**Background**

We make replacement handling units for wafer loaders and sell them through equipment dealers. Dealers ask for a wafer lift arm: an air slide carrying an arm with three vacuum pins, which rise through a chuck, hold a wafer and set it down.

**Goals**

- Carry 0.1 kg, held by the host's vacuum of -60 kPa.
- Travel 20 mm, adjustable down to 15 mm.
- Move at 50 mm/s each way on dry air at 0.15 to 0.7 MPa. Nominal thrust is 28 N at 0.5 MPa.
- Never drop the wafer when air fails.
- Give a 24 V signal when the pins are down.
- Run 500,000 strokes between overhauls. Dealers renew seals and tips with hand tools and stock-size seals.
- Factory cost up to 650 euros at 200 units a year.

**Constraints**

- Bracket: a level shelf, 108 mm below the chuck's top face. Two M4 screws come up through it, 16 mm apart. Two 2 mm pins, 21 mm apart about the same middle, stand in a row 3 mm nearer the chuck. The shelf ends 4 mm behind the screws.
- Chuck: 8 mm thick, with three 6.5 mm holes on a 24 mm circle. Its axis is 61.7 mm from the pin row and 3 mm to one side of the row's middle. One hole points back towards the bracket and that side, 32.5° off the row.
- Tips park at least 5 mm below the chuck's face and rise at least 8 mm above it at any travel setting.
- Parked size within 130 mm high, 125 x 85 mm in plan, without hoses and cable. Mass up to 300 g.
- Survive a 50 N sideways knock at a pin's top, and 1.05 MPa proof pressure.
- Clean, dry room. No paint, which flakes.
- Our shop mills, turns, grinds, bends sheet and prints. Suppliers cast, mould, stamp, plate and anodise.

## Design

**What the lift has to carry and survive**

The payload weighs 1 N. With about 0.15 kg of moving parts, the cylinder lifts 2.4 N. That is little; the knock is what sizes the structure. With the pins up, 50 N at a pin's top acts about 100 mm above the middle of the guide's rollers, so the guide sees 5 N·m. A knock across the table also acts up to 99 mm out from the rollers, which twists the guide by another 50 N × 99 mm = 5 N·m.

The chuck sets the pin length. The pins stand on a disc whose face parks 78.3 mm above the shelf. To park 5 mm low and still rise 8 mm at the 15 mm setting, the tips must stand 22.7 to 24.7 mm above the disc. I make the pins 23 mm with tips 0.8 mm proud.

**Getting round the slide to the chuck**

The bracket and the chuck are on the same side of the slide. If the moving table faced the chuck, the arm would be short, but the fixed mount would have to reach round a moving part. If I fixed the table and let the body travel, two air hoses and the switch lead would flex on every stroke. I fix the body and crank the arm round it.

A plate on the table carries a cross link past the body's side. The link leans 20° outwards, which leaves 7.2 mm beside the switch groove for a 2.7 mm lead. Run square from the same foot, it would leave 0.3 mm. The lean costs width, but the whole stays about 75 mm wide. An elbow then returns at 32.5° to the screw row, the angle of the chuck's hole, so the pin disc bolts square to its bar. Parked, the link passes 6.8 mm above the shelf.

**Two small bores beside the screws**

28 N at 0.5 MPa needs 56 mm² of piston. One 8.5 mm bore would do it with half the pieces, but it would lie where the mounting and rail screws run and would make the body taller. Two 6 mm bores, 13 mm apart, leave the centre line free: 2 × 28.3 mm² × 0.5 MPa = 28 N up. The 3 mm rods leave 21 N down.

Each rod ends in a flanged bush with 0.2 mm of radial float in the end plate, so the rods cannot fight the guide.

A complete bought slide would save most of this machining and might cost less. I keep the slide ours so that it can have soft, low-drag seals in stock sizes which a dealer can renew.

**A guide that does not bind**

The payload hangs 78 mm from the rods. On a plain way 50 mm long, with friction of 0.2, that offset alone would cost 2 × 0.2 × 78 / 50 = 0.6 N for each newton on the pins, and the motion would be jerky. A bought crossed-roller way with 1.5 mm rollers avoids this. Its two cages travel half the stroke. A stop plate and end screws push a crept cage back.

**Slow enough for a loose wafer**

Each tip seals on a 3.8 mm circle, so three hold 3 × 11.3 mm² × 0.06 MPa = 2.0 N. The jolt at the top stop must stay below that.

Adjustable flow valves could be opened too far in the field, and they cost more. I put a fixed orifice in each air fitting, where the exhaust chokes: 0.13 mm for the lift and 0.15 mm for the return. With 160,000 mm³/s through each square millimetre of orifice, and π/4 cancelling between orifice and bore, the lift runs at 160,000 × 0.13² / (2 × (6² - 3²)) = 50 mm/s, largely independent of pressure while the exhaust chokes. The orifices also stop a sudden fall if a hose comes off.

At the top, a block on the table meets a polyurethane tip on an M4 screw, which trims the travel from 20 to 15 mm. I set it to 18 mm. At the bottom, the pistons land on polyurethane washers.

**Bringing vacuum to three tips**

A tube run up to the disc would need space under the chuck. The tube stops at a barb on the elbow instead. From there the passage runs through the elbow, the bar, two crossing drillings in the disc and the hollow pins. Face O-rings seal the two joints.

A pin sees its worst stress in the neck above its thread, 3.3 mm outside and 1.2 mm inside: 50 N × 23.9 mm / 3.47 mm³ = 345 MPa. Aluminium would yield. Cold-drawn stainless 303 with 400 MPa yield takes this bending, with little to spare: 55 MPa × 7.4 mm² = 410 N of tightening tension, so the torque must be limited. The model lists 303 without the cold-drawn condition, which has to be added.

**An arm in pieces**

Cut from one block, the arm would be over nine tenths chips, and its inner passages would be hard to reach. Separate plate, link, elbow, bar and disc are simple to hold. From plate to bar, each joint has two dowels, one in a round hole and one in a slot, and the screws only clamp. A spigot and a key pin place the disc.

The blocks total about 26 cm³: 70 g in aluminium 6061-T6, against 200 g in steel, which would break the mass limit.

**Making two hundred a year**

At this volume, dies for castings do not pay. The aluminium pieces are milled from bar, except the turned rear caps, and anodised, which also avoids paint. The body is clear anodised and its bores polished for the seals. Rods, pins and bushes are turned from stainless 303, and pistons and rod covers from brass. Only the polyurethane stop tip and the silicone pin tips need moulds, both small.

**Hoses, lead and signal**

Both air fittings and the switch sit on the fixed body, so only the vacuum tube moves. The switch reads a ring magnet at the piston and is set for pins down, in series with the host's 24 V input.

**Assembly and overhaul**

The body's balls and dowels are pressed in first, then the rod covers go in with their seals. The pistons enter from the rear, each stud under a thimble that protects the rod seal. The bushes are tightened against a driver in the piston's slot, and the rear caps close the bores behind retaining rings. The guide, table, stop and fittings follow, then the mounting block and the arm.

For an overhaul, the end plate, rear caps and bushes come off and the pistons leave by the rear. The tips pull out by hand. The link's foot covers one preload screw, so the arm comes off before the guide is adjusted.

**Check against the brief**

- Payload 0.1 kg: lifted. Holding it at the top stop is to be tested, because I estimate a 1.8 N pull against 2.0 N of suction. This is the tightest margin.
- Travel 15 to 20 mm: met, 20 mm of piston stroke less up to 5 mm at the stop screw.
- Tip heights: met, 5.9 mm below when parked and 9.1 mm above at the shortest travel.
- Chuck and bracket: met at nominal sizes. At full travel the disc's screw heads stay 1.2 mm below the chuck, and the pins have 0.75 mm all round. Play in the base block's dowel holes can take 0.1 × 92 / 19.5 = 0.5 mm of that, so the tolerances must be added up or those holes reamed closer.
- Speed 50 mm/s: to be tested. At 0.15 MPa the lift is likely to be slower: after load and about 2 N of drag, at most 4.1 N / 42 mm² = 0.10 MPa drives the exhaust, the inlet orifice takes part of that, and choking needs 0.09 MPa. Larger orifices would help there, but would quicken the lift at higher pressure and add to the jolt at the top stop, so trials at both ends of the pressure range must settle their sizes. After the air has been off, the valve must rest in its pins-down state first, or the first lift may run much faster.
- Thrust 28 N: met, before seal drag.
- Working from 0.15 MPa: missed at the worst case. Thrust is 8.5 N, which leaves 6 N over the load. After standing, with the thickest seal cords, I expect to need about 0.2 MPa. The piston and rod seals must be gauged and the thick cords kept out, in our assembly and in the dealers' overhaul kits. Starts at 0.15 MPa after standing have to set the cord limit before release, and the sorting costs time and rejected rings. The model does not yet include this cord limit.
- Air failure: to be tested. There is no lock; the arm stays up or sinks slowly.
- Pins-down signal: to be tested. The 24 V switch lies beside the parked magnet, but its switching point has to be set.
- 500,000 strokes: to be tested.
- Overhaul: stock-size seals met. Hand tools, with the thimble, are to be tested, because the bushes are set in threadlocker on M2 studs.
- Size: met, 118 mm high and 111 x 75 mm.
- Mass: estimated at 240 g, to be weighed.
- Knock: to be tested. The pin's bending stress is 345 MPa against 400 MPa, before any tension from tightening. The roller way's rating for both 5 N·m moments at once and the joints are open too, and need working out before release.
- Proof pressure: to be tested. Walls of about 0.7 mm see 1.05 × 3.5 / 0.7 = 5 MPa.
- No paint: met, by anodising. What the greased guide sheds in the clean room has to be measured.
- Cost: not costed. The pieces have yet to be priced against the 650 euros. Fixed orifices, the bought roller way, stock seals and milling from bar serve it.

design.py (build123d, millimetres) builds the pieces and their assembly, and ends with product, the parts list, where each made piece names the folder of its shop programs. Its other words: bodies: what moves as one, the first standing still; joins: how the copies of a body hold; joints: a tree, each at 0 in the pose drawn; after: joints that move first; stops: copies that meet at the end of a range; cables: drawn only; order: each copy with the way it comes from, and how far; show: about six seconds of the product at work; stands: false if it is held, hung or bolted down; mounted: what a wall, door or bench holds; part_of: the larger machine; in_place: wound, tied or threaded where it sits; yearly: how many are made in a year; spec: the ratings, loads, sizes and flows of such a product; drives: what moves each axis; tools: tool points with their payload. Part 1 of 2:

FILE: design.py
"""Wafer lift arm: a twin-bore air slide that carries a cranked arm with three vacuum pins."""
from math import cos, radians, sin, sqrt, tan

from build123d import *


# ---- Standard sizes ----
PITCH = {1.6: 0.35, 2: 0.4, 2.5: 0.45, 3: 0.5, 4: 0.7}  # ISO 261 coarse
CLEARANCE = {2: 2.2, 2.5: 2.7, 3: 3.2, 4: 4.3}  # ISO 273 fine
CAP_HEAD = {2: (3.8, 2, 1.5), 2.5: (4.5, 2.5, 2), 3: (5.5, 2, 2)}  # head, its height and key: ISO 4762; M3 is the low DIN 7984
COUNTERBORE = {2: 4, 2.5: 4.8, 3: 5.8}
SUNK_HEAD, COUNTERSINK = 7.7, 8.2  # DIN 7991 M4
SUNK = (COUNTERSINK - SUNK_HEAD) / 2
DRILL_POINT = 140
LEAD_IN, REAM_STOCK, REAM_ROOM = 0.3, 0.2, 0.5
DOWEL_D, DOWEL_L, DOWEL_IN, DOWEL_ROOM, DOWEL_MOUTH = 2.5, 6, 4, 2.3, 3  # ISO 2338 m6
DOWEL_PRESS, DOWEL_FIT, DOWEL_SLIP = 2.485, 2.52, 2.6  # reamed tight, reamed to locate, drilled free
DOWEL_FLOAT = 0.3  # the second dowel of a locating pair stands in a slot this much longer than wide
PASSAGE_D, BALL_D, BALL_SEAT_D, BALL_SEAT_L, BALL_SUNK = 2, 2.5, 2.45, 2.8, 0.3  # cross drillings, plugged in reamed mouths

# ---- Air slide: x from the body's front face, y toward the ports, z from the mounting face ----
SLIDE_W, SLIDE_H = 32, 20
STROKE, TRAVEL, TRIM = 20, 18, 5  # the pistons' stroke, the travel as set, the most that the stop screw takes off
SIDE = SLIDE_W / 2
BODY_L, BODY_H = 51.5, 10.7
BORE_D, BORE_Y, BORE_Z = 6, 6.5, 5.3
SEAT_D, SEAT_L = 7, 6.5  # closure seats
# A closure's seal passes the mouth and its ring groove untouched; a cone with a rounded foot then leads it into the seat (ISO 3601-2).
MOUTH_D, MOUTH_L = 8, 2.3
SEAL_LEAD_D, SEAL_LEAD_ANGLE, SEAL_LEAD_R = 7.7, 20, 1
SEAL_LEAD_L = (SEAL_LEAD_D - SEAT_D) / 2 / tan(radians(SEAL_LEAD_ANGLE))
CHAMBER_D, CHAMBER_L = 6.6, 11.6
BORE_LEAD_ANGLE = 30  # a cone at the chamber's floor leads the piston's seal into the bore
BORE_LEAD_POINT = CHAMBER_D / 2 / tan(radians(BORE_LEAD_ANGLE))
UNDERCUT_D, UNDERCUT_W = 7.5, 2.5  # the rear port opens here, clear of the piston's seal on its way in
RING_GROOVE_D, RING_GROOVE_AT, RING_GROOVE_W = 8.4, 0.8, 0.5  # for an ANSI B27.7 3BM1-8 internal retaining ring
RELIEF_Y, RELIEF_W, RELIEF_DEPTH = 8.2, 5.6, 0.3
MOUNT_X = (10.5, 45.5)
LOCATOR_X, LOCATOR_Y, LOCATOR_D, LOCATOR_DEPTH = (10.5, 30), 11.6, 3, 2.5
BASE_DOWELS = [(x, -11.4) for x in LOCATOR_X]
PORT_X, PORT_THREAD, PORT_D, PORT_DEPTH = (14.5, 41), 3.8, 1.2, 7.5  # M3 x 0.5 air ports
PASSAGE_Z, PASSAGE_L = 3.4, 21
SWITCH_Y, SWITCH_Z, SWITCH_GROOVE_D, SWITCH_MOUTH = -13.4, 7.4, 4.2, 3.2  # 4 mm round switch groove
SWITCH_X, SWITCH_L, SWITCH_D, SWITCH_SCREW_AT = 23, 24, 4, 21.5

TABLE_GAP, TABLE_L, TABLE_Z, TABLE_CHAMFER = 1.5, 52, 11.7, 2
TABLE_HOLE_X, TABLE_HOLE_Y, TABLE_DOWELS = (10, 30), 10, [(20, -11), (20, 11)]
END_T, END_Z = 5, 1.5
END_SLOT_W, END_RECESS_W, END_RECESS_DEPTH = 4.4, 7.5, 2
END_SCREW_Y, END_SCREW_Z = 12, 15.5
END_HOLE_Y, END_HOLE_Z, END_LOCATOR_Z = 13, 9, 7  # the slide's spare M3 load holes and their locating hole
WINDOW_W, WINDOW_H, WINDOW_R = 11, 4.4, 1.6  # greasing window of the guide

# Crossed-roller way with 1.5 mm rollers
GUIDE_X, GUIDE_L, GUIDE_Z = -0.3, 50, 14
ROLLER_D, ROLLER_PITCH, ROLLERS, RAIL_GAP = 1.5, 3, 10, 0.5
RAIL_W, RAIL_H, RAIL_SEAT_W, RAIL_SUNK = 6.4, 5.5, 6.45, 0.5
OUTER_W, OUTER_H, OUTER_SCREW_Y = 3.9, 4, 6
RAIL_SCREW_X = (3.5, 19.5, 35.5)
OUTER_SCREW_X, PRELOAD_X = ([GUIDE_X + x for x in along] for along in ((5, 25, 45), (15, 35)))
RAIL_SCREW_SUNK, OUTER_SCREW_SUNK, PRELOAD_GAP = 4, 2.2, 0.3
# At the top of each stroke the outer rails' end screws and the centre rail's stop plate close in on the cages and put a crept one back.
CAGE_STOP_T, CAGE_STOP_H, CAGE_SCREW_HEAD, CAGE_SCREW_L, CAGE_SCREW_Y = 0.8, 3.2, 3.9, 2.5, 5.6
RAIL_Z = BODY_H - RAIL_SUNK
CHANNEL_Y, CHANNEL_Z = RAIL_W / 2 + RAIL_GAP + OUTER_W, GUIDE_Z + OUTER_H / 2

# Cylinder internals
ROD_D, ROD_PLAY, ROD_L, ROD_X, ROD_EDGE = 3, 0.04, 33.3, -0.3, 0.15
ROD_LEAD_D, ROD_LEAD_L = 2.6, 0.7  # a 15 degree taper leads the rod into its seal
STUD_FRONT, STUD_REAR, STUD_RELIEF_D, STUD_RELIEF_W = 4.5, 5.7, 1.45, 1
WASHER_T, MAGNET_D, MAGNET_L = 0.3, 5.5, 2.5
PISTON_D, PISTON_L, PISTON_LAND, PISTON_TAIL_D, PISTON_THREAD = 5.9, 5.7, 4.2, 5, 3.6
PISTON_SLOT_W, PISTON_SLOT_DEPTH = 1, 0.6  # takes a driver, and lets the air under the seated piston
PISTON_ROOT_D, PISTON_GROOVE_AT, PISTON_GROOVE_W = 4.32, 1.4, 1.3  # squeezes an O-ring 4.2 x 1 (ISO 3601-1 tolerances) by 15 %
CLOSURE_D, CLOSURE_ROOT_D, CLOSURE_LAND, SEAL_CORD, SEAL_GROOVE_W = 6.94, 5, 0.9, 1.2, 1.6
SUPPORT_T, SUPPORT_BORE = 0.8, 3.2
FLANGE_D, FLANGE_T, FLANGE_EDGE = 7.94, 0.8, 0.1  # the seal support and the rear cap's flange fill the mouth and bear on the retaining ring
GLAND_D, GLAND_DEPTH, GLAND_MOUTH = 4.65, 1.3, 5.2  # squeezes an O-ring 2.8 x 1 (ISO 3601-1 tolerances) by 12 %
BUMPER_D, BUMPER_BORE, BUMPER_T, PEG_D, PEG_L = 5, 2.5, 2, 2.9, 1.2  # 0.8 of cushion above the peg; an unthrottled return takes 0.55
CAP_POCKET_D, CAP_POCKET_DEPTH = 3, 2
BUSH_D, BUSH_NECK_D, BUSH_HEAD, BUSH_PLAY, BUSH_SLOT_W, BUSH_SLOT_DEPTH = 7, 4, 1.8, 0.05, 1, 0.8
CLOSURE_X = RING_GROOVE_AT + RING_GROOVE_W
MAGNET_X = ROD_X + ROD_L + WASHER_T
PISTON_X = MAGNET_X + MAGNET_L
COVER_X = CLOSURE_X + SUPPORT_T
COVER_HEAD, COVER_L = SEAT_L - COVER_X, ROD_X + ROD_L - BUMPER_T - STROKE - COVER_X
CAP_HEAD_L, CAP_L = SEAT_L - CLOSURE_X, BODY_L - CLOSURE_X - PISTON_X - PISTON_L - BUMPER_T
BUSH_COLLAR = ROD_X + TABLE_GAP - BUSH_PLAY
BUSH_NECK = END_T - END_RECESS_DEPTH + 2 * BUSH_PLAY
BUSH_L = BUSH_COLLAR + BUSH_NECK + BUSH_HEAD

# Stroke adjuster
ADJUSTER_X, ADJUSTER_T, ADJUSTER_OUT, ADJUSTER_H, ADJUSTER_SCREW_Z = 5, 6, 10.5, 17.4, (2.8, 8.2)
ADJUSTER_RELIEF = 0.5  # clears the table
STOP_Y, STOP_Z, STOP_SCREW_L, STOP_KEY, STOP_KEY_DEPTH = 5.3, 13.5, 14.2, 2, 2
STOP_TIP_D, STOP_TIP_L = 3.5, 2
# The tip's stem fills 91 % of its seat and stands on the flat floor; its flutes take up the squeeze and let the air out.
STOP_SEAT_D, STOP_SEAT_L, STOP_STEM_D, STOP_FLUTE_D, STOP_FLUTES = 2, 2.4, 2.2, 0.9, 3
STOP_KEY_HOLE = 2.8
BLOCK_X, BLOCK_Z, BLOCK_L, BLOCK_OUT, BLOCK_H, BLOCK_PITCH = 37.1, 14.7, 12.5, 8.3, 6, 6.5
HEAD_SUNK = 2.5  # counterbore depth of the M2.5 screws
STOP_FACE_X = BLOCK_X - BLOCK_L / 2 - TRAVEL

# Barb fittings for 4 x 2.5 tube, M3 x 0.5
STUD_L, GASKET_D, GASKET_T, BARB_D, BARB_RIDGE_D, FITTING_BORE = 3, 5, 0.5, 2.4, 2.8, 1.2
BARB_HEX, BARB_HEX_H, BARB_H = 4.5, 2.8, 8.3
ELL_D, ELL_NECK, ELL_H, ELL_AXIS, ELL_SHOULDER, ELL_REACH, ELL_SWING = 5.2, 5, 10.2, 8.2, 3, 9.2, 14
# Each air fitting has a fixed orifice. The exhaust chokes in it, which holds the lift to a wafer's speed whatever the pressure.
UP_ORIFICE, DOWN_ORIFICE, ORIFICE_AT, ORIFICE_L = 0.13, 0.15, 2, 0.3
CHOKED_FLOW = 160e3  # mm3/s of air through each mm2 of orifice
SPEED = round(CHOKED_FLOW * UP_ORIFICE**2 / (2 * (BORE_D**2 - ROD_D**2)))

# ---- Base block and table plate ----
BASE_T, BASE_MARGIN, BASE_FAR, BASE_NEAR, BASE_NARROW, BASE_R = 3, 4.7, -13.6, 14.5, 6.3, 1.6
TAB_X, TAB_T, TAB_FAR, TAB_H = 31, 5, -11.5, 13
TAB_HOLE_PITCH, TAB_HOLE_H = 16, 8  # M4 for the host
TAB_PIN_D, TAB_PIN_PITCH, TAB_PIN_H = 2, 21, 11  # H7, for the host's round and diamond pins
PLATE_T, PLATE_X, PLATE_NEAR, PLATE_NARROW, PLATE_R = 3.5, (-0.6, 39.3), 14, 10, 1.6
PLATE_SUNK = 2  # counterbores: the screws only clamp, and the dowels locate

# ---- Arm ----
ARM_X, SLIDE_LEAN, ELBOW_LEAN = 21.7, 20, 12.5
LINK_W, LINK_RUN = 15, 72
LINK_T, LINK_R, SEAT_BACK = 5, 3, 5.5
FOOT_H, FOOT_L, LINK_DROP, SEAT_DROP = 11, 8, 2.5, 0.5
FOOT_SCREW, FOOT_DOWEL = (4.5, -1.7), (5, 3)  # crossed diagonals about the foot's middle
FOOT_GAP, FENCE_GAP = 0.3, 0.1  # the foot clears the table and the elbow the fence, so that only dowels place them
FENCE_T, FENCE_H = 4, 4.7
BAR, BAR_L, ELBOW_W, ELBOW_L, ELBOW_HEAD = 10, 66, 14, 42, 20
ELBOW_STEP = 3
BAR_SCREW_X, JOINT_SCREW_Y, M2_SUNK = 4.55, 2.65, 2
SEAT_SCREW_X, SEAT_GRIP = 3, 3.5
GAUGE_PORT_Z, VACUUM_PORT_Z, TIE_HOLE_Z, TIE_HOLE_D = 27.5, 20.5, 3.5, 2  # from the elbow's foot
ELBOW_BORE_D, ELBOW_BORE_L = 2.5, 24.5
SPIGOT_D, SPIGOT_L, SOCKET_D, SOCKET_DEPTH, RECESS_D, RECESS_DEPTH = 4.1, 2, 4.2, 2.4, 6.5, 0.8  # for O-rings 4 x 1
BAR_BORE_L, BAR_FINE_D, BAR_FINE_L, RISER_D = 48.5, 1.6, 18, 2
DISC_D, DISC_T, DISC_FLATS, PIN_CIRCLE = 30, 5, 26.5, 24
DISC_SCREW, DISC_SUNK = 3.3, 1.5
KEY_D, KEY_L, KEY_IN, KEY_FIT, KEY_ROOM = 1.5, 5, 3.5, 1.55, 1.8  # one ISO 8752 spring pin: the head goes on one way only
# Two drillings cross in the disc: one meets the inlet and a pin, the other two pins. Their mouths lie clear of the pins, and take balls.
DUCT_D, DUCT_Z, DUCT_TURN, INLET_DUCT_OFF, PIN_DUCT_OFF, INLET_DUCT_L, PIN_DUCT_L = 2.2, 1.9, 35, 1.7, 4.5, 25.8, 24.2
DUCT_FACE_D, DUCT_FACE_DEPTH, DUCT_SEAT_L = 2.8, 0.5, 2.15
PIN_D, PIN_L, PIN_EDGE = 5, 23, 0.25
PIN_THREAD, PIN_PITCH, PIN_STUD_L, PIN_RELIEF_D, PIN_RELIEF_W = 4, 0.5, 3, 3.3, 0.9  # M4 x 0.5
PIN_THROAT, PIN_KEY, PIN_KEY_DEPTH, PIN_BORE_L, TIP_SEAT_D, TIP_SEAT_L = 1.2, 2.5, 2.5, 20, 3.4, 2.8
TIP_D, TIP_H, TIP_LIP = 4.4, 0.8, 0.3
TIP_BORE, TIP_STEM_D, TIP_STEM_L = 1.8, 3.3, 2.4
TIP_BEAD_D, TIP_BEAD_W, TIP_BEAD_CREST = 3.7, 1, 0.3  # only this bead grips and seals, so the bore stays open
BAR_END = ELBOW_W / 2 - BAR_L
PINS = [(PIN_CIRCLE / 2 * cos(radians(a)), PIN_CIRCLE / 2 * sin(radians(a))) for a in (30, 150, 270)]
BAR_SCREWS = [(-BAR_SCREW_X, JOINT_SCREW_Y), (BAR_SCREW_X, -JOINT_SCREW_Y)]
SEAT_SCREWS = [(ELBOW_STEP / 2 + s * SEAT_SCREW_X, s * JOINT_SCREW_Y) for s in (-1, 1)]
BAR_DOWELS, SEAT_DOWELS = ([(x, -y) for x, y in screws] for screws in (BAR_SCREWS, SEAT_SCREWS))
DISC_SCREWS = [(s * DISC_SCREW, s * DISC_SCREW) for s in (-1, 1)]
DISC_KEY = (-DISC_SCREW, DISC_SCREW)
FOOT_SCREWS, FOOT_DOWELS = ([(s * x, s * y - (FOOT_H + FOOT_GAP) / 2) for s in (-1, 1)] for x, y in (FOOT_SCREW, FOOT_DOWEL))
PLATE_SCREWS = [(TABLE_HOLE_X[0], -TABLE_HOLE_Y), (TABLE_HOLE_X[1], -TABLE_HOLE_Y), (TABLE_HOLE_X[1], TABLE_HOLE_Y)]
PLATE_FOOT_SCREWS, PLATE_FOOT_DOWELS = ([(ARM_X + x, y - SIDE) for x, y in points] for points in (FOOT_SCREWS, FOOT_DOWELS))
TAB_HOLES_Y, TAB_PINS_Y = ([(TAB_FAR + BASE_NEAR + s * pitch) / 2 for s in (-1, 1)] for pitch in (TAB_HOLE_PITCH, TAB_PIN_PITCH))

# ---- Tube and cable ----
TUBE_D, TUBE_BORE, TUBE_BEND_R, TUBE_HEADING, TUBE_RUN, TUBE_END = 4, 2.5, 12.5, 22, 62, (85, -58, 2)
CABLE_D, CORE_D = 2.7, 1.1
COIL_AT, COIL_HEADING, COIL_LEAN, COIL_LONG, COIL_SHORT = (-19.2, 30.3, 18), 116, 54, 20.5, 13
COIL_TURNS, COIL_PITCH, COIL_SPLAY, COIL_START, TIE_AT = 4, 2.8, 1.6, -70, (-82, 138)
TIE_W, TIE_T, TIE_HEAD = 2.5, 0.8, 4.4

# ---- Frames ----
SLIDE = Location((0, 0, 33.6), (90 + SLIDE_LEAN, 0, 0))
FOOT = Rot(90 + SLIDE_LEAN, 0, 0)  # the cross link's two ends, seen from the link
SEAT = Location((0, LINK_RUN, -SEAT_DROP), (-ELBOW_LEAN, 0, 0))
LINK = SLIDE * Pos(ARM_X, -SIDE, SLIDE_H) * FOOT.inverse()
ELBOW = LINK * SEAT
HEAD = ELBOW * Pos(0, 0, ELBOW_L + BAR / 2)
DISC = HEAD * Location(Plane((BAR_END, 0, 0), x_dir=(0, -1, 0), z_dir=(-1, 0, 0)))
VACUUM_ELL = ELBOW * Location(Plane((0, BAR / 2, VACUUM_PORT_Z), x_dir=(0, 0, -1), z_dir=(0, 1, 0)))
COIL = Pos(COIL_AT) * Rot(0, 0, COIL_HEADING) * Rot(COIL_LEAN, 0, 0)
PX, NX, PY, NY, PZ, NZ = (1, 0, 0), (-1, 0, 0), (0, 1, 0), (0, -1, 0), (0, 0, 1), (0, 0, -1)
DUCT_FRAME = Rot(0, 0, -DUCT_TURN)
DUCTS = [(PX, (sqrt(DISC_D**2 / 4 - INLET_DUCT_OFF**2), -INLET_DUCT_OFF, DUCT_Z), INLET_DUCT_L),
         (NY, (PIN_DUCT_OFF, -sqrt(DISC_D**2 / 4 - PIN_DUCT_OFF**2), DUCT_Z), PIN_DUCT_L)]  # the way each mouth looks, its place, the depth
DOWN, UP = (Align.CENTER, Align.CENTER, Align.MAX), (Align.CENTER, Align.CENTER, Align.MIN)


# ---- Features ----
def facing(way, point, turn=0):
    """A place whose z points that way."""
    return Location(Plane(point, x_dir=PY if way[0] else PX, z_dir=way)) * Rot(0, 0, turn)


def on(way, points, frame=Location()):
    """Places for holes in a face that looks that way."""
    return Locations(*(frame * facing(way, p) for p in points))


def point_length(d):
    return d / 2 / tan(radians(DRILL_POINT / 2))


def tap_drill(size):
    return round(size - PITCH[size], 2)


def tap_drill_depth(size, thread):
    return round(thread + 1.5 * PITCH[size] + 0.1, 1)


def thread_depth(size, length, grip):
    """Tapped depth for a screw of that length through that grip."""
    return round(length - grip + 1.5 * PITCH[size] + 0.1, 1)


def flat_hole(d, depth):
    Cylinder(d / 2, depth, align=DOWN, mode=Mode.SUBTRACT)


def drilled(d, depth):
    flat_hole(d, depth)
    with Locations((0, 0, -depth)):
        Cone(0, d / 2, point_length(d), align=DOWN, mode=Mode.SUBTRACT)


def tapped(size, thread):
    flat_hole(size, thread)
    drilled(tap_drill(size), tap_drill_depth(size, thread))


def countersunk(d):
    Cone(0, d / 2, d / 2, align=DOWN, mode=Mode.SUBTRACT)


def counterbored(size, sunk, through):
    flat_hole(COUNTERBORE[size], sunk)
    flat_hole(CLEARANCE[size], through)


def dowel_hole(d, depth):
    flat_hole(d, depth)
    flat_hole(DOWEL_D - REAM_STOCK, depth + REAM_ROOM)
    countersunk(DOWEL_MOUTH)


def dowel_pair(way, points, depth, frame=Location()):
    """A reamed hole for the first dowel; for the second, a slot that points at it."""
    first, second = (Vector(p) for p in points)
    with on(way, [first], frame):
        dowel_hole(DOWEL_FIT, depth)
    with on(way, [second], frame):
        countersunk(DOWEL_MOUTH)
    with BuildSketch(frame * Location(Plane(second, x_dir=first - second, z_dir=way))) as slot:
        SlotCenterToCenter(DOWEL_FLOAT, DOWEL_FIT)
    extrude(slot.sketch, -depth, mode=Mode.SUBTRACT)


def block(x, y, z, mode=Mode.ADD):
    with Locations((min(x), min(y), min(z))):
        Box(abs(x[1] - x[0]), abs(y[1] - y[0]), abs(z[1] - z[0]), align=Align.MIN, mode=mode)


def outline(plane, corners):
    """A sketch through corners (u, v) or (u, v, radius)."""
    with BuildSketch(plane) as sketch:
        Polygon(*(c[:2] for c in corners), align=None)
        for u, v, radius in (c for c in corners if len(c) == 3):
            fillet(sketch.vertices().sort_by_distance((u, v, 0))[0], radius)
    return sketch.sketch


def turned(profile, bore=0):
    """Revolves an outside profile of (diameter, z) about Z."""
    corners = [(bore / 2, profile[0][1]), *((d / 2, z) for d, z in profile), (bore / 2, profile[-1][1])]
    revolve(outline(Plane.XZ, corners), Axis.Z)


def grooved(d, z, width):
    with Locations((0, 0, z)):
        Cylinder(SEAT_D, width, align=UP, mode=Mode.SUBTRACT)
        Cylinder(d / 2, width, align=UP)


def key_socket(z, key, depth):
    with BuildSketch(Plane.XY.offset(z)) as socket:
        RegularPolygon(key / 2, 6, major_radius=False)
    extrude(socket.sketch, -depth, mode=Mode.SUBTRACT)


def stepped(*steps, edge=LEAD_IN):
    """A profile from (diameter, z from, z to) steps, chamfered at both ends."""
    profile = [corner for d, z0, z1 in steps for corner in ((d, z0), (d, z1))]
    (d0, z0), (d1, z1) = profile[0], profile[-1]
    return [(d0 - 2 * edge, z0), (d0, z0 + edge), *profile[1:-1], (d1, z1 - edge), (d1 - 2 * edge, z1)]


def across(frame, y, z):
    """A point of a leaning frame, in the cross link's side view."""
    p = (frame * Pos(0, y, z)).position
    return p.Y, p.Z


def level(frame, a, b, z):
    """Where the line a-b of a leaning frame reaches the height z."""
    (y0, z0), (y1, z1) = across(frame, *a), across(frame, *b)
    return y0 + (y1 - y0) * (z - z0) / (z1 - z0), z


# ---- Outlines ----
BASE_X = (MOUNT_X[0] - BASE_MARGIN, MOUNT_X[1] + BASE_MARGIN)
BASE_OUTLINE = [(BASE_X[0], BASE_FAR), (BASE_X[1], BASE_FAR), (BASE_X[1], BASE_NEAR), (TAB_X, BASE_NEAR),
                (TAB_X, BASE_NARROW, BASE_R), (BASE_X[0], BASE_NARROW)]
ARM_FRONT = ARM_X - LINK_W / 2
PLATE_FAR = -SIDE - FOOT_H
PLATE_OUTLINE = [(PLATE_X[0], PLATE_FAR, LINK_R), (PLATE_X[1], PLATE_FAR, LINK_R), (PLATE_X[1], PLATE_NEAR), (ARM_FRONT, PLATE_NEAR),
                 (ARM_FRONT, PLATE_NARROW, PLATE_R), (PLATE_X[0], PLATE_NARROW)]
END_OUTLINE = [(-SIDE, END_Z), (SIDE, END_Z), (SIDE, SLIDE_H - TABLE_CHAMFER), (SIDE - TABLE_CHAMFER, SLIDE_H),
               (TABLE_CHAMFER - SIDE, SLIDE_H), (-SIDE, SLIDE_H - TABLE_CHAMFER)]
FENCE_BACK, FENCE_FRONT, LINK_UNDER = -BAR / 2 - FENCE_GAP, -BAR / 2 - FENCE_T, -LINK_DROP - LINK_T
LINK_OUTLINE = [across(FOOT, -FOOT_GAP, 0), across(FOOT, -FOOT_H, 0),
                (*level(FOOT, (-FOOT_H, 0), (-FOOT_H, -1), LINK_UNDER), 2 * LINK_R),
                (*level(SEAT, (SEAT_BACK, 0), (SEAT_BACK, 1), LINK_UNDER), LINK_R),
                across(SEAT, SEAT_BACK, 0), across(SEAT, FENCE_BACK, 0), across(SEAT, FENCE_BACK, FENCE_H), across(SEAT, FENCE_FRONT, FENCE_H),
                (*level(SEAT, (FENCE_FRONT, 0), (FENCE_FRONT, 1), -LINK_DROP), LINK_R),
                (*level(FOOT, (0, -FOOT_L), (1, -FOOT_L), -LINK_DROP), LINK_R), across(FOOT, -FOOT_GAP, -FOOT_L)]

SEAL_LEAD_OUTLINE = [(0, -MOUTH_L), (SEAL_LEAD_D / 2, -MOUTH_L), (SEAT_D / 2, -MOUTH_L - SEAL_LEAD_L, SEAL_LEAD_R), (SEAT_D / 2, -SEAT_L), (0, -SEAT_L)]

ROD_RUN_D = ROD_D - ROD_PLAY
ROD_PROFILE = [(2 - 2 * LEAD_IN, -STUD_FRONT), (2, LEAD_IN - STUD_FRONT), (2, -STUD_RELIEF_W), (STUD_RELIEF_D, -STUD_RELIEF_W), (STUD_RELIEF_D, 0),
               (ROD_LEAD_D, 0), (ROD_RUN_D, ROD_LEAD_L), (ROD_RUN_D, ROD_L - ROD_EDGE), (ROD_RUN_D - 2 * ROD_EDGE, ROD_L),
               (STUD_RELIEF_D, ROD_L), (STUD_RELIEF_D, ROD_L + STUD_RELIEF_W), (2, ROD_L + STUD_RELIEF_W),
               (2, ROD_L + STUD_REAR - LEAD_IN), (2 - 2 * LEAD_IN, ROD_L + STUD_REAR)]
PISTON_PROFILE = stepped((PISTON_D, 0, PISTON_LAND), (PISTON_TAIL_D, PISTON_LAND, PISTON_L))
COVER_PROFILE = stepped((CLOSURE_D, 0, COVER_HEAD), (PISTON_D, COVER_HEAD, COVER_L))
CAP_PROFILE = [*stepped((FLANGE_D, 0, FLANGE_T), edge=FLANGE_EDGE), (CLOSURE_D, FLANGE_T), (CLOSURE_D, CAP_HEAD_L), (PISTON_D, CAP_HEAD_L),
               (PISTON_D, CAP_L), (PEG_D, CAP_L), (PEG_D, CAP_L + PEG_L - LEAD_IN), (PEG_D - 2 * LEAD_IN, CAP_L + PEG_L)]
BUSH_PROFILE = stepped((BUSH_D, 0, BUSH_L))
STOP_SCREW_PROFILE = stepped((4, 0, STOP_SCREW_L), edge=0.4)
PIN_PROFILE = stepped((PIN_THREAD, -PIN_STUD_L, -PIN_RELIEF_W), (PIN_RELIEF_D, -PIN_RELIEF_W, 0), (PIN_D, 0, PIN_L), edge=PIN_EDGE)
COVER_GROOVE_AT, CAP_GROOVE_AT = (head - CLOSURE_LAND - SEAL_GROOVE_W for head in (COVER_HEAD, CAP_HEAD_L))

# Tapped depths, from each screw's length and grip
ADJUSTER_THREAD = thread_depth(2.5, 12, ADJUSTER_OUT - HEAD_SUNK)
BLOCK_THREAD = thread_depth(2.5, 10, BLOCK_OUT - HEAD_SUNK)
END_THREAD = thread_depth(2.5, 8, END_T - HEAD_SUNK)
FOOT_THREAD = thread_depth(3, 6, PLATE_T - PLATE_SUNK)
SEAT_THREAD = thread_depth(2, 8, SEAT_GRIP)
ELBOW_THREAD = thread_depth(2, 12, BAR - M2_SUNK)
DISC_THREAD = thread_depth(2, 8, DISC_T - DISC_SUNK)
PLUG_THREAD = thread_depth(2, 3, 0)
CAGE_SCREW_THREAD = thread_depth(1.6, CAGE_SCREW_L, 0)
PIN_TAPPED, PIN_WELL_DEPTH = PIN_STUD_L + 1.5 * PIN_PITCH, PIN_STUD_L + 3 * PIN_PITCH


# ---- Air slide ----
def make_slide_body():
    with BuildPart() as seat:
        revolve(outline(Plane.XZ, SEAL_LEAD_OUTLINE), Axis.Z)
    with BuildPart() as body:
        block((0, BODY_L), (-SIDE, SIDE), (0, BODY_H))
        for y in (-RELIEF_Y, RELIEF_Y):
            block((0, BODY_L), (y - RELIEF_W / 2, y + RELIEF_W / 2), (0, RELIEF_DEPTH), Mode.SUBTRACT)
        block((0, BODY_L), (-RAIL_SEAT_W / 2, RAIL_SEAT_W / 2), (RAIL_Z, BODY_H), Mode.SUBTRACT)
        block((0, BODY_L), (-SIDE, SWITCH_Y), (SWITCH_Z - SWITCH_MOUTH / 2, SWITCH_Z + SWITCH_MOUTH / 2), Mode.SUBTRACT)
        with on(NX, [(0, SWITCH_Y, SWITCH_Z)]):
            flat_hole(SWITCH_GROOVE_D, BODY_L)
        for way, x, mouth in ((NX, 0, SEAT_L), (PX, BODY_L, CHAMBER_L)):
            with on(way, [(x, y, BORE_Z) for y in (-BORE_Y, BORE_Y)]):
                flat_hole(BORE_D, BODY_L)
                flat_hole(CHAMBER_D, mouth)
                flat_hole(MOUTH_D, MOUTH_L)
                add(seat.part, mode=Mode.SUBTRACT)
                countersunk(MOUTH_D + 2 * LEAD_IN)
                with Locations((0, 0, -RING_GROOVE_AT)):
                    flat_hole(RING_GROOVE_D, RING_GROOVE_W)
                with Locations((0, 0, -mouth)):
                    countersunk(CHAMBER_D)
        with on(NX, [(BODY_L - CHAMBER_L, y, BORE_Z) for y in (-BORE_Y, BORE_Y)]):
            flat_hole(UNDERCUT_D, UNDERCUT_W)
            Cone(0, CHAMBER_D / 2, BORE_LEAD_POINT, align=DOWN, rotation=(180, 0, 0), mode=Mode.SUBTRACT)
        with on(NZ, [(x, 0, 0) for x in MOUNT_X]):
            flat_hole(4, BODY_H)
        with on(NZ, [(x, 0, 0) for x in RAIL_SCREW_X]):
            counterbored(2, RAIL_SCREW_SUNK, BODY_H)
        with on(NZ, [(x, LOCATOR_Y, 0) for x in LOCATOR_X]):
            flat_hole(LOCATOR_D, LOCATOR_DEPTH)
        with on(NZ, [(x, y, 0) for x, y in BASE_DOWELS]):
            dowel_hole(DOWEL_PRESS, DOWEL_IN)
        with on(PY, [(x, SIDE, BORE_Z) for x in PORT_X]):
            tapped(3, PORT_THREAD)
            drilled(PORT_D, PORT_DEPTH)
        with on(PY, [(ADJUSTER_X, SIDE, z) for z in ADJUSTER_SCREW_Z]):
            tapped(2.5, ADJUSTER_THREAD)
        with on(NY, [(x, -SIDE, PASSAGE_Z) for x in PORT_X]):
            drilled(PASSAGE_D, PASSAGE_L)
            flat_hole(BALL_SEAT_D, BALL_SEAT_L)
            countersunk(BALL_SEAT_D + LEAD_IN)
    return body.part


def make_slide_table():
    with BuildPart() as table:
        block((-TABLE_GAP, TABLE_L - TABLE_GAP), (-SIDE, SIDE), (TABLE_Z, SLIDE_H))
        chamfer(table.edges().filter_by(Axis.X).group_by(Axis.Z)[-1], TABLE_CHAMFER)
        block((-TABLE_GAP, TABLE_L), (-CHANNEL_Y - PRELOAD_GAP, CHANNEL_Y), (TABLE_Z, CHANNEL_Z), Mode.SUBTRACT)
        chamfer(table.edges().filter_by(Axis.X).group_by(Axis.Z)[0].sort_by(Axis.Y)[1:3], LEAD_IN)
        block((-TABLE_GAP, TABLE_L), (-RELIEF_W / 2, RELIEF_W / 2), (SLIDE_H - RELIEF_DEPTH, SLIDE_H), Mode.SUBTRACT)
        with on(PZ, [(x, s * OUTER_SCREW_Y, SLIDE_H) for x in OUTER_SCREW_X for s in (-1, 1)]):
            counterbored(2, OUTER_SCREW_SUNK, SLIDE_H - CHANNEL_Z)
        with on(PZ, [(x, s * TABLE_HOLE_Y, SLIDE_H) for x in TABLE_HOLE_X for s in (-1, 1)]):
            tapped(3, FOOT_THREAD)
        with on(PZ, [(x, y, SLIDE_H) for x, y in TABLE_DOWELS]):
            dowel_hole(DOWEL_PRESS, DOWEL_IN)
        with on(NX, [(-TABLE_GAP, s * END_SCREW_Y, END_SCREW_Z) for s in (-1, 1)]):
            tapped(2.5, END_THREAD)
        with on(PY, [(BLOCK_X + s * BLOCK_PITCH / 2, SIDE, BLOCK_Z) for s in (-1, 1)]):
            tapped(2.5, BLOCK_THREAD)
        with on(NY, [(x, -SIDE, GUIDE_Z) for x in PRELOAD_X]):
            flat_hole(2.5, SIDE - CHANNEL_Y)
    return table.part


def make_end_plate():
    with BuildPart() as plate:
        extrude(outline(Plane.YZ, END_OUTLINE), END_T, dir=NX)
        for width, depth in ((END_SLOT_W, END_T), (END_RECESS_W, END_RECESS_DEPTH)):
            with BuildSketch(Plane.YZ.offset(-END_T)):
                with Locations((-BORE_Y, 0), (BORE_Y, 0)):
                    SlotCenterToCenter(2 * BORE_Z, width, rotation=90)
            extrude(amount=depth, mode=Mode.SUBTRACT)
        with BuildSketch(Plane.YZ):
            with Locations((0, GUIDE_Z)):
                RectangleRounded(WINDOW_W, WINDOW_H, WINDOW_R)
        extrude(amount=-END_T, mode=Mode.SUBTRACT)
        with on(NX, [(-END_T, s * END_SCREW_Y, END_SCREW_Z) for s in (-1, 1)]):
            counterbored(2.5, HEAD_SUNK, END_T)
        with on(NX, [(-END_T, s * END_HOLE_Y, END_HOLE_Z) for s in (-1, 1)]):
            flat_hole(3, END_T)
        with on(NX, [(-END_T, 0, END_LOCATOR_Z)]):
            flat_hole(LOCATOR_D, LOCATOR_DEPTH)
    return plate.part


def make_adjuster_block():
    with BuildPart() as adjuster:
        block((-ADJUSTER_T / 2, ADJUSTER_T / 2), (0, ADJUSTER_OUT), (0, ADJUSTER_H))
        block((-ADJUSTER_T, ADJUSTER_T), (0, ADJUSTER_RELIEF), (BODY_H, ADJUSTER_H), Mode.SUBTRACT)
        with on(PY, [(0, ADJUSTER_OUT, z) for z in ADJUSTER_SCREW_Z]):
            counterbored(2.5, HEAD_SUNK, ADJUSTER_OUT)
        with on(NX, [(-ADJUSTER_T / 2, STOP_Y, STOP_Z)]):
            flat_hole(4, ADJUSTER_T)
    return adjuster.part


def make_stop_block():
    with BuildPart() as stop:
        block((-BLOCK_L / 2, BLOCK_L / 2), (0, BLOCK_OUT), (-BLOCK_H / 2, BLOCK_H / 2))
        with on(PY, [(s * BLOCK_PITCH / 2, BLOCK_OUT, 0) for s in (-1, 1)]):
            counterbored(2.5, HEAD_SUNK, BLOCK_OUT)
    return stop.part


def make_stop_screw():
    with BuildPart() as screw:
        turned(STOP_SCREW_PROFILE)
        with on(NZ, [(0, 0, 0)]):
            flat_hole(STOP_SEAT_D, STOP_SEAT_L)
        with on(PZ, [(0, 0, STOP_SCREW_L)]):
            drilled(STOP_KEY, STOP_KEY_HOLE)
        key_socket(STOP_SCREW_L, STOP_KEY, STOP_KEY_DEPTH)
    return screw.part


def make_stop_tip():
    stem = STOP_STEM_D / 2
    with BuildPart() as tip:
        revolve(outline(Plane.XZ, [(0, -STOP_SEAT_L), (stem - LEAD_IN, -STOP_SEAT_L), (stem, LEAD_IN - STOP_SEAT_L), (stem, 0),
                                   (STOP_TIP_D / 2, 0), (STOP_TIP_D / 2, STOP_TIP_L, 0.7), (0, STOP_TIP_L)]), Axis.Z)
        with PolarLocations(stem, STOP_FLUTES, 60):
            flat_hole(STOP_FLUTE_D, STOP_SEAT_L)
    return tip.part


def make_piston_rod():
    with BuildPart() as rod:
        turned(ROD_PROFILE)
    return rod.part


def make_piston():
    with BuildPart() as piston:
        turned(PISTON_PROFILE)
        grooved(PISTON_ROOT_D, PISTON_GROOVE_AT, PISTON_GROOVE_W)
        with on(NZ, [(0, 0, 0)]):
            tapped(2, PISTON_THREAD)
        block((-PISTON_D, PISTON_D), (-PISTON_SLOT_W / 2, PISTON_SLOT_W / 2), (PISTON_L - PISTON_SLOT_DEPTH, PISTON_L), Mode.SUBTRACT)
    return piston.part


def make_rod_cover():
    with BuildPart() as cover:
        turned(COVER_PROFILE)
        grooved(CLOSURE_ROOT_D, COVER_GROOVE_AT, SEAL_GROOVE_W)
        with on(NZ, [(0, 0, 0)]):
            flat_hole(GLAND_D, GLAND_DEPTH)
            countersunk(GLAND_MOUTH)
        with on(PZ, [(0, 0, COVER_L)]):
            flat_hole(ROD_D, COVER_L)
            countersunk(ROD_D + 2 * LEAD_IN)
    return cover.part


def make_seal_support():
    with BuildPart() as support:
        Cylinder(FLANGE_D / 2, SUPPORT_T, align=UP)
        Hole(SUPPORT_BORE / 2)
    return support.part


def make_rear_cap():
    with BuildPart() as cap:
        turned(CAP_PROFILE)
        grooved(CLOSURE_ROOT_D, CAP_GROOVE_AT, SEAL_GROOVE_W)
        with on(NZ, [(0, 0, 0)]):
            drilled(CAP_POCKET_D, CAP_POCKET_DEPTH)
    return cap.part


def make_floating_bush():
    with BuildPart() as bush:
        turned(BUSH_PROFILE)
        grooved(BUSH_NECK_D, BUSH_COLLAR, BUSH_NECK)
        Hole(1)
        block((-BUSH_D, BUSH_D), (-BUSH_SLOT_W / 2, BUSH_SLOT_W / 2), (BUSH_L - BUSH_SLOT_DEPTH, BUSH_L), Mode.SUBTRACT)
    return bush.part


# ---- Mount and arm ----
def make_base_block():
    with BuildPart() as base:
        extrude(outline(Plane.XY, BASE_OUTLINE), BASE_T, dir=NZ)
        block((TAB_X, TAB_X + TAB_T), (TAB_FAR, BASE_NEAR), (-TAB_H, -BASE_T))
        with on(NZ, [(x, 0, -BASE_T) for x in MOUNT_X]):
            flat_hole(CLEARANCE[4], BASE_T)
            countersunk(COUNTERSINK)
        with on(PZ, [(x, y, 0) for x, y in BASE_DOWELS]):
            flat_hole(DOWEL_SLIP, DOWEL_ROOM)
        with on(PX, [(TAB_X + TAB_T, y, -TAB_HOLE_H) for y in TAB_HOLES_Y]):
            flat_hole(4, TAB_T)
        with on(PX, [(TAB_X + TAB_T, y, -TAB_PIN_H) for y in TAB_PINS_Y]):
            flat_hole(TAB_PIN_D, TAB_T)
    return base.part


def make_table_plate():
    with BuildPart() as plate:
        extrude(outline(Plane.XY, PLATE_OUTLINE), PLATE_T, dir=PZ)
        with on(PZ, [(x, y, PLATE_T) for x, y in PLATE_SCREWS + PLATE_FOOT_SCREWS]):
            counterbored(3, PLATE_SUNK, PLATE_T)
        for dowels in (TABLE_DOWELS, PLATE_FOOT_DOWELS):
            dowel_pair(NZ, [(x, y, 0) for x, y in dowels], DOWEL_ROOM)
    return plate.part


def make_cross_link():
    with BuildPart() as link:
        extrude(outline(Plane.YZ, LINK_OUTLINE), LINK_W / 2, both=True)
        with Locations(SEAT):
            for s in (-1, 1):
                block((s * ELBOW_W / 2, s * LINK_W), (FENCE_BACK, BAR), (-BAR, BAR), Mode.SUBTRACT)
        with on(NZ, [(x, y, -SEAT_GRIP - BAR) for x, y in SEAT_SCREWS], SEAT):
            counterbored(2, BAR, BAR + SEAT_GRIP)
        dowel_pair(PZ, [(x, y, 0) for x, y in SEAT_DOWELS], DOWEL_ROOM, SEAT)
        with on(PZ, [(x, y, 0) for x, y in FOOT_SCREWS], FOOT):
            tapped(3, FOOT_THREAD)
        with on(PZ, [(x, y, 0) for x, y in FOOT_DOWELS], FOOT):
            dowel_hole(DOWEL_PRESS, DOWEL_IN)
    return link.part


def make_elbow():
    with BuildPart() as elbow:
        Box(ELBOW_W, BAR, ELBOW_L, align=UP)
        block((-ELBOW_W / 2, ELBOW_STEP - ELBOW_W / 2), (-BAR, BAR), (0, ELBOW_L - ELBOW_HEAD), Mode.SUBTRACT)
        with Locations((0, 0, ELBOW_L)):
            Cylinder(SPIGOT_D / 2, SPIGOT_L, align=UP)
        chamfer(elbow.edges().sort_by(Axis.Z)[-1], LEAD_IN)
        with on(PZ, [(0, 0, ELBOW_L + SPIGOT_L)]):
            drilled(ELBOW_BORE_D, ELBOW_BORE_L)
        with on(PZ, [(x, y, ELBOW_L) for x, y in BAR_SCREWS]):
            tapped(2, ELBOW_THREAD)
        with on(NZ, [(x, y, 0) for x, y in SEAT_SCREWS]):
            tapped(2, SEAT_THREAD)
        for way, z, dowels in ((PZ, ELBOW_L, BAR_DOWELS), (NZ, 0, SEAT_DOWELS)):
            with on(way, [(x, y, z) for x, y in dowels]):
                dowel_hole(DOWEL_PRESS, DOWEL_IN)
        with on(PY, [(0, BAR / 2, VACUUM_PORT_Z)]):
            tapped(3, PORT_THREAD)
        with on(NY, [(0, -BAR / 2, z) for z in (VACUUM_PORT_Z, GAUGE_PORT_Z)]):
            tapped(2.5, PORT_THREAD)
        with on(PX, [(ELBOW_W / 2, 0, TIE_HOLE_Z)]):
            flat_hole(TIE_HOLE_D, ELBOW_W)
    return elbow.part


def make_long_bar():
    with BuildPart() as bar:
        block((BAR_END, ELBOW_W / 2), (-BAR / 2, BAR / 2), (-BAR / 2, BAR / 2))
        with on(NX, [(BAR_END, 0, 0)]):
            drilled(SOCKET_D, BAR_BORE_L)
        with on(NZ, [(0, 0, -BAR / 2)]):
            flat_hole(SOCKET_D, SOCKET_DEPTH)
            drilled(RISER_D, BAR / 2)
        for way, point in ((NX, (BAR_END, 0, 0)), (NZ, (0, 0, -BAR / 2))):
            with on(way, [point]):
                flat_hole(RECESS_D, RECESS_DEPTH)
        with on(PX, [(ELBOW_W / 2, 0, 0)]):
            drilled(BAR_FINE_D, BAR_FINE_L)
            flat_hole(2, PLUG_THREAD)
        with on(PZ, [(x, y, BAR / 2) for x, y in BAR_SCREWS]):
            counterbored(2, M2_SUNK, BAR)
        dowel_pair(NZ, [(x, y, -BAR / 2) for x, y in BAR_DOWELS], DOWEL_ROOM)
        with on(NX, [(BAR_END, -u, v) for u, v in DISC_SCREWS]):
            tapped(2, DISC_THREAD)
        with on(NX, [(BAR_END, -DISC_KEY[0], DISC_KEY[1])]):
            flat_hole(KEY_D, KEY_IN)
    return bar.part


def make_disc():
    with BuildPart() as disc:
        with BuildSketch():
            Circle(DISC_D / 2)
            Rectangle(DISC_FLATS, 2 * DISC_D, mode=Mode.INTERSECT)
        extrude(amount=DISC_T)
        Cylinder(SPIGOT_D / 2, SPIGOT_L, align=DOWN)
        chamfer(disc.edges().sort_by(Axis.Z)[0], LEAD_IN)
        with on(PZ, [(u, v, DISC_T) for u, v in PINS]):
            flat_hole(PIN_THREAD, PIN_TAPPED)
            flat_hole(PIN_THREAD - PIN_PITCH, PIN_WELL_DEPTH)
        with on(PZ, [(u, v, DISC_T) for u, v in DISC_SCREWS]):
            counterbored(2, DISC_SUNK, DISC_T)
        with on(NZ, [(*DISC_KEY, 0)]):
            flat_hole(KEY_FIT, KEY_ROOM)
        with on(NZ, [(0, 0, -SPIGOT_L)]):
            drilled(DUCT_D, SPIGOT_L + DUCT_Z + DUCT_D / 2)
        for way, mouth, depth in DUCTS:
            with on(way, [mouth], DUCT_FRAME):
                drilled(DUCT_D, depth)
                flat_hole(BALL_SEAT_D, DUCT_SEAT_L)
                Cylinder(DUCT_FACE_D / 2, 2 * DUCT_FACE_DEPTH, mode=Mode.SUBTRACT)
    return disc.part


def make_lift_pin():
    """Screwed down on its shoulder by a key in the socket under the tip's seat."""
    with BuildPart() as pin:
        turned(PIN_PROFILE, PIN_THROAT)
        with on(PZ, [(0, 0, PIN_L)]):
            drilled(PIN_KEY, PIN_BORE_L)
            flat_hole(TIP_SEAT_D, TIP_SEAT_L)
        key_socket(PIN_L - TIP_SEAT_L, PIN_KEY, PIN_KEY_DEPTH)
    return pin.part


def make_pin_tip():
    bore, stem, bead, middle = TIP_BORE / 2, TIP_STEM_D / 2, TIP_BEAD_D / 2, -TIP_STEM_L / 2
    with BuildPart() as tip:
        revolve(outline(Plane.XZ, [(bore, -TIP_STEM_L), (stem - LEAD_IN, -TIP_STEM_L), (stem, LEAD_IN - TIP_STEM_L),
                                   (stem, middle - TIP_BEAD_W / 2), (bead, middle - TIP_BEAD_CREST / 2), (bead, middle + TIP_BEAD_CREST / 2), (stem, middle + TIP_BEAD_W / 2),
                                   (stem, 0), (TIP_D / 2, 0), (TIP_D / 2, TIP_H), (TIP_D / 2 - TIP_LIP, TIP_H), (bore, 0)]), Axis.Z)
    return tip.part


# ---- Bought parts ----
def make_cap_screw(size, length):
    head, height, key = CAP_HEAD[size]
    with BuildPart() as screw:
        turned(stepped((size, -length, 0), (head, 0, height), edge=0.1 * size))
        key_socket(height, key, 0.55 * height)
    return screw.part


def make_countersunk_screw(size, length, head, key):
    with BuildPart() as screw:
        turned([(0.8 * size, -length), (size, 0.1 * size - length), (size, (size - head) / 2), (head, 0)])
        key_socket(0, key, 0.44 * size)
    return screw.part


def make_set_screw(size, length, key):
    with BuildPart() as screw:
        turned([(0.76 * size, -length), (size, 0.12 * size - length), (size, 0)])
        key_socket(0, key, 0.39 * length)
    return screw.part


def make_lock_nut():  # ISO 4032 M4
    with BuildPart() as nut:
        turned(stepped((8.1, 0, 3.2), edge=0.5), 4)
        with BuildSketch():
            RegularPolygon(3.5, 6, major_radius=False)
        extrude(amount=3.2, mode=Mode.INTERSECT)
    return nut.part


def make_ring(outside, bore, length):
    with BuildPart() as ring:
        Cylinder(outside / 2, length, align=UP)
        Hole(bore / 2)
    return ring.part


def make_o_ring(bore, cord):
    with BuildPart() as ring:
        Torus((bore + cord) / 2, cord / 2)
    return ring.part


def make_retaining_ring():
    with BuildPart() as ring:
        with BuildSketch():
            Circle(RING_GROOVE_D / 2 - 0.02)
            with Locations((0.2, 0)):
                Circle(3.5, mode=Mode.SUBTRACT)
            Polygon((0, 0), (5, -2.5), (5, 2.5), align=None, mode=Mode.SUBTRACT)
            with PolarLocations(3.2, 2, -38, 152):
                Circle(0.8)
                Circle(0.4, mode=Mode.SUBTRACT)
        extrude(amount=0.4)
    return ring.part


def make_dowel():
    with BuildPart() as dowel:
        turned(stepped((DOWEL_D, 0, DOWEL_L), edge=0.25))
    return dowel.part


def make_spring_pin():  # without its slit
    with BuildPart() as pin:
        turned(stepped((KEY_D, 0, KEY_L), edge=0.15), 0.6 * KEY_D)
    return pin.part


def make_ball():
    with BuildPart() as ball:
        Sphere(BALL_D / 2)
    return ball.part


def raceway(y):
    """A vee groove round the line of the rollers, ground right through."""
    with Locations(Location((GUIDE_L / 2, y, 0), (45, 0, 0))):
        Box(GUIDE_L, ROLLER_D, ROLLER_D, mode=Mode.SUBTRACT)


def make_centre_rail():  # one solid with the stop plate that is screwed to its front end
    with BuildPart() as rail:
        block((0, GUIDE_L), (-RAIL_W / 2, RAIL_W / 2), (RAIL_Z - GUIDE_Z, RAIL_Z + RAIL_H - GUIDE_Z))
        for s in (-1, 1):
            raceway(s * (RAIL_W + RAIL_GAP) / 2)
        block((-CAGE_STOP_T, 0), (-RAIL_W / 2, RAIL_W / 2), (-CAGE_STOP_H / 2, CAGE_STOP_H / 2))
        with Locations(*((x - GUIDE_X, 0, 0) for x in RAIL_SCREW_X)):
            Hole(1)
    return rail.part


def make_outer_rail():
    with BuildPart() as rail:
        block((0, GUIDE_L), (CHANNEL_Y - OUTER_W, CHANNEL_Y), (-OUTER_H / 2, OUTER_H / 2))
        raceway((RAIL_W + RAIL_GAP) / 2)
        with Locations(*((x - GUIDE_X, OUTER_SCREW_Y, 0) for x in OUTER_SCREW_X)):
            Hole(1)
        for way, x in ((NX, 0), (PX, GUIDE_L)):
            with on(way, [(x, CAGE_SCREW_Y, 0)]):
                flat_hole(1.6, CAGE_SCREW_THREAD)
    return rail.part

def make_rail_end_screw():
    with BuildPart() as screw:
        turned(stepped((1.6, -CAGE_SCREW_L, 0), (CAGE_SCREW_HEAD, 0, CAGE_STOP_T), edge=0.15))
        key_socket(CAGE_STOP_T, 0.9, CAGE_STOP_T)
    return screw.part


def make_roller_cage():
    with BuildPart() as cage:
        Box(ROLLERS * ROLLER_PITCH - 0.4, RAIL_GAP - 0.2, 3.2)
        with Locations(*(Location(((k - (ROLLERS - 1) / 2) * ROLLER_PITCH, 0, 0), (45 if k % 2 else -45, 0, 0)) for k in range(ROLLERS))):
            Cylinder(ROLLER_D / 2, ROLLER_D - 0.1)
    return cage.part


def barb_profile(start, end):
    return [(BARB_D, start), (BARB_D, end - 2.2), (BARB_RIDGE_D, end - 2.2), (BARB_D - 0.4, end)]


def orifice(d):
    with Locations((0, 0, ORIFICE_AT)):
        Cylinder(BARB_D / 2, ORIFICE_L, align=UP)
        Cylinder(d / 2, ORIFICE_L, align=UP, mode=Mode.SUBTRACT)


def make_straight_barb():  # one solid with its gasket
    with BuildPart() as barb:
        turned([(2.4, -STUD_L), (3, LEAD_IN - STUD_L), (3, 0), (GASKET_D, 0), (GASKET_D, GASKET_T), *barb_profile(GASKET_T, BARB_H)])
        with BuildSketch(Plane.XY.offset(GASKET_T)):
            RegularPolygon(BARB_HEX / 2, 6, major_radius=False)
        extrude(amount=BARB_HEX_H - GASKET_T)
        Hole(FITTING_BORE / 2)
        orifice(UP_ORIFICE)
    return barb.part


def make_barb_elbow():  # its body swivels on a slotted stud; stud, body and gaskets are one solid
    with BuildPart() as ell:
        turned([(2.4, -STUD_L), (3, LEAD_IN - STUD_L), (3, 0), (GASKET_D, 0), (GASKET_D, GASKET_T), (ELL_D, GASKET_T), (ELL_D, ELL_NECK)])
        half = ELL_D / 2 - 0.2
        body = [(-half - 0.2, -half, half - 0.1), (ELL_SHOULDER, -half, 0.8), (ELL_SHOULDER, half, 0.8), (-half - 0.2, half, half - 0.1)]
        extrude(outline(Plane.XY.offset(ELL_NECK), body), ELL_H - ELL_NECK, dir=PZ)
        chamfer(ell.faces().sort_by(Axis.Z)[-1].edges(), LEAD_IN)
        barb = [(0, 0), *((x, d / 2) for d, x in barb_profile(0, ELL_REACH)), (ELL_REACH, 0)]
        revolve(outline(Plane.XY.offset(ELL_AXIS), barb), Axis((0, 0, ELL_AXIS), PX))
        block((-1.2, 2.4), (-0.2, 0.2), (ELL_H - LEAD_IN, ELL_H), Mode.SUBTRACT)
        with on(NZ, [(0, 0, -STUD_L)]):
            flat_hole(FITTING_BORE + 0.2, STUD_L + ELL_AXIS + 0.8)
        with on(PX, [(ELL_REACH, 0, ELL_AXIS)]):
            flat_hole(FITTING_BORE, ELL_REACH)
    return ell.part


def make_orifice_elbow():
    with BuildPart() as ell:
        add(make_barb_elbow())
        orifice(DOWN_ORIFICE)
    return ell.part


SWITCH_LIFT = sqrt(SWITCH_GROOVE_D**2 - SWITCH_MOUTH**2) / 2 - sqrt(SWITCH_D**2 - SWITCH_MOUTH**2) / 2  # its screw presses it on the lips


def make_switch():
    with BuildPart() as switch:
        with BuildSketch(Plane.YZ):
            Circle(SWITCH_D / 2)
            Rectangle(2.4, SWITCH_MOUTH - 0.3, align=(Align.MAX, Align.CENTER))
        extrude(amount=SWITCH_L)
        with on(NY, [(SWITCH_SCREW_AT, -2.4, 0)]):
            flat_hole(2.5, 5)
    return switch.part


def spot(frame, *point):
    return (frame * Pos(*point)).position


def heading(frame, way):
    return [round(v, 4) for v in spot(frame, *way) - frame.position]


TUBE_START = spot(VACUUM_ELL, ELL_SHOULDER + 0.2, 0, ELL_AXIS)
TUBE_DOWN, TUBE_ALONG = spot(VACUUM_ELL, *PX) - VACUUM_ELL.position, Vector(sin(radians(TUBE_HEADING)), -cos(radians(TUBE_HEADING)), 0)
TUBE_CORNER = TUBE_DOWN * ((TUBE_END[2] - TUBE_START.Z) / TUBE_DOWN.Z)


def make_vacuum_tube():
    leg = TUBE_BEND_R * tan(radians(TUBE_DOWN.get_angle(TUBE_ALONG) / 2))
    bend_start, bend_end, run_end = TUBE_CORNER - TUBE_DOWN * leg, TUBE_CORNER + TUBE_ALONG * leg, TUBE_CORNER + TUBE_ALONG * TUBE_RUN
    with BuildPart() as tube:
        with BuildLine() as path:
            Line((0, 0, 0), bend_start)
            TangentArc(bend_start, bend_end, tangent=TUBE_DOWN)
            Line(bend_end, run_end)
            TangentArc(run_end, Vector(TUBE_END) - TUBE_START, tangent=TUBE_ALONG)
        with BuildSketch(Plane((0, 0, 0), z_dir=TUBE_DOWN)):
            Circle(TUBE_D / 2)
            Circle(TUBE_BORE / 2, mode=Mode.SUBTRACT)
        sweep(path=path.wire())
    return tube.part


def make_cable_tie():
    span = (COIL_TURNS - 1) * COIL_PITCH + CABLE_D + 0.3
    with BuildPart() as tie:
        with BuildSketch():
            SlotOverall(span + 2 * TIE_T, CABLE_D + 0.3 + 2 * TIE_T)
            SlotOverall(span, CABLE_D + 0.3, mode=Mode.SUBTRACT)
        extrude(amount=TIE_W / 2, both=True)
        with BuildSketch():
            with Locations((span / 2, (CABLE_D + TIE_HEAD) / 2 + 0.2)):
                RectangleRounded(TIE_HEAD, TIE_HEAD, 0.8)
        extrude(amount=TIE_HEAD / 2, both=True)
    return tie.part


def make_ferrule_collar():
    with BuildPart() as collar:
        turned([(3.1, 0), (3.1, 1), (2.7, 1.2), (2.7, 4.6), (1.7, FERRULE_COLLAR)], CORE_D)
    return collar.part


def coil_point(degrees):
    """The coiled cable, wound downward from its far tip; the turns splay apart between the ties."""
    a = radians(degrees)
    pitch = COIL_PITCH + COIL_SPLAY * max(0, cos(a - radians(45))) ** 2
    return Vector(COIL_LONG * cos(a), COIL_SHORT * sin(a), pitch * ((COIL_TURNS - 1) / 2 - degrees / 360))


def on_coil(degrees):
    return coil_point(degrees), (coil_point(degrees + 1) - coil_point(degrees - 1)).normalized()


def tie_place(degrees):
    point, way = on_coil(degrees)
    middle = (point + coil_point(degrees + 360 * (COIL_TURNS - 1))) / 2
    return COIL * Location(Plane(middle, x_dir=NZ, z_dir=Vector(way.X, way.Y) * way.X))


def via(frame, point, way):
    return ["frame", [round(v, 2) for v in spot(frame, *point)], heading(frame, tuple(Vector(way).normalized()))]


def thread(size, start, end, male=False, pitch=None):
    return {"male": male, "d": size, "pitch": pitch or PITCH[size], "from": list(start), "to": list(end)}


BENCH = Location()
CABLE_END = via(COIL, *on_coil(360 * COIL_TURNS + COIL_START))
FERRULE_AT, FERRULE_WAY, FERRULE_COLLAR, FERRULE_SLEEVE = (-32.2, 58.6, 1.55), (-0.72, 0.7, 0), 5.4, 4.6
FERRULE = Location(Plane(FERRULE_AT, z_dir=FERRULE_WAY))

if __name__ == "__main__":
    bores = (-BORE_Y, BORE_Y)
    rod, piston, cover, support, cap, bush = (make() for make in (make_piston_rod, make_piston, make_rod_cover, make_seal_support, make_rear_cap, make_floating_bush))
    pin, tip, outer_rail, cage = make_lift_pin(), make_pin_tip(), make_outer_rail(), make_roller_cage()
    washer, magnet, bumper = make_ring(5, 2.2, WASHER_T), make_ring(MAGNET_D, 2.1, MAGNET_L), make_ring(BUMPER_D, BUMPER_BORE, BUMPER_T)
    piston_seal, closure_seal, rod_seal, face_seal = make_o_ring(4.2, 1), make_o_ring(5, SEAL_CORD), make_o_ring(2.8, 1), make_o_ring(4, 1)
    ring, dowel, ball, end_screw, tie = make_retaining_ring(), make_dowel(), make_ball(), make_rail_end_screw(), make_cable_tie()
    m2 = {length: make_cap_screw(2, length) for length in (5, 8, 10, 12)}
    m25 = {length: make_cap_screw(2.5, length) for length in (8, 10, 12)}
    m3_low, m4_sunk = make_cap_screw(3, 6), make_countersunk_screw(4, 10, SUNK_HEAD, 2.5)
    preload_screw, short_set_screw = make_set_screw(2.5, 8, 1.3), make_set_screw(2.5, 4, 1.3)

    def in_bores(x, way, piece):
        return [SLIDE * facing(way, (x, y, BORE_Z)) * piece for y in bores]

    def at_both_ends(front, rear, piece):
        return in_bores(front, PX, piece) + in_bores(BODY_L - rear, NX, piece)

    assembly = Compound(children=[
        SLIDE * make_base_block(),  # Base block-1
        SLIDE * make_slide_body(),  # Slide body-1
        *[SLIDE * facing(NZ, (x, 0, SUNK - BASE_T)) * m4_sunk for x in MOUNT_X],  # Base screw
        *[SLIDE * facing(NZ, (x, y, DOWEL_IN)) * dowel for x, y in BASE_DOWELS],  # Dowel
        *[SLIDE * Pos(x, y, SLIDE_H - DOWEL_IN) * dowel for x, y in TABLE_DOWELS],  # Dowel
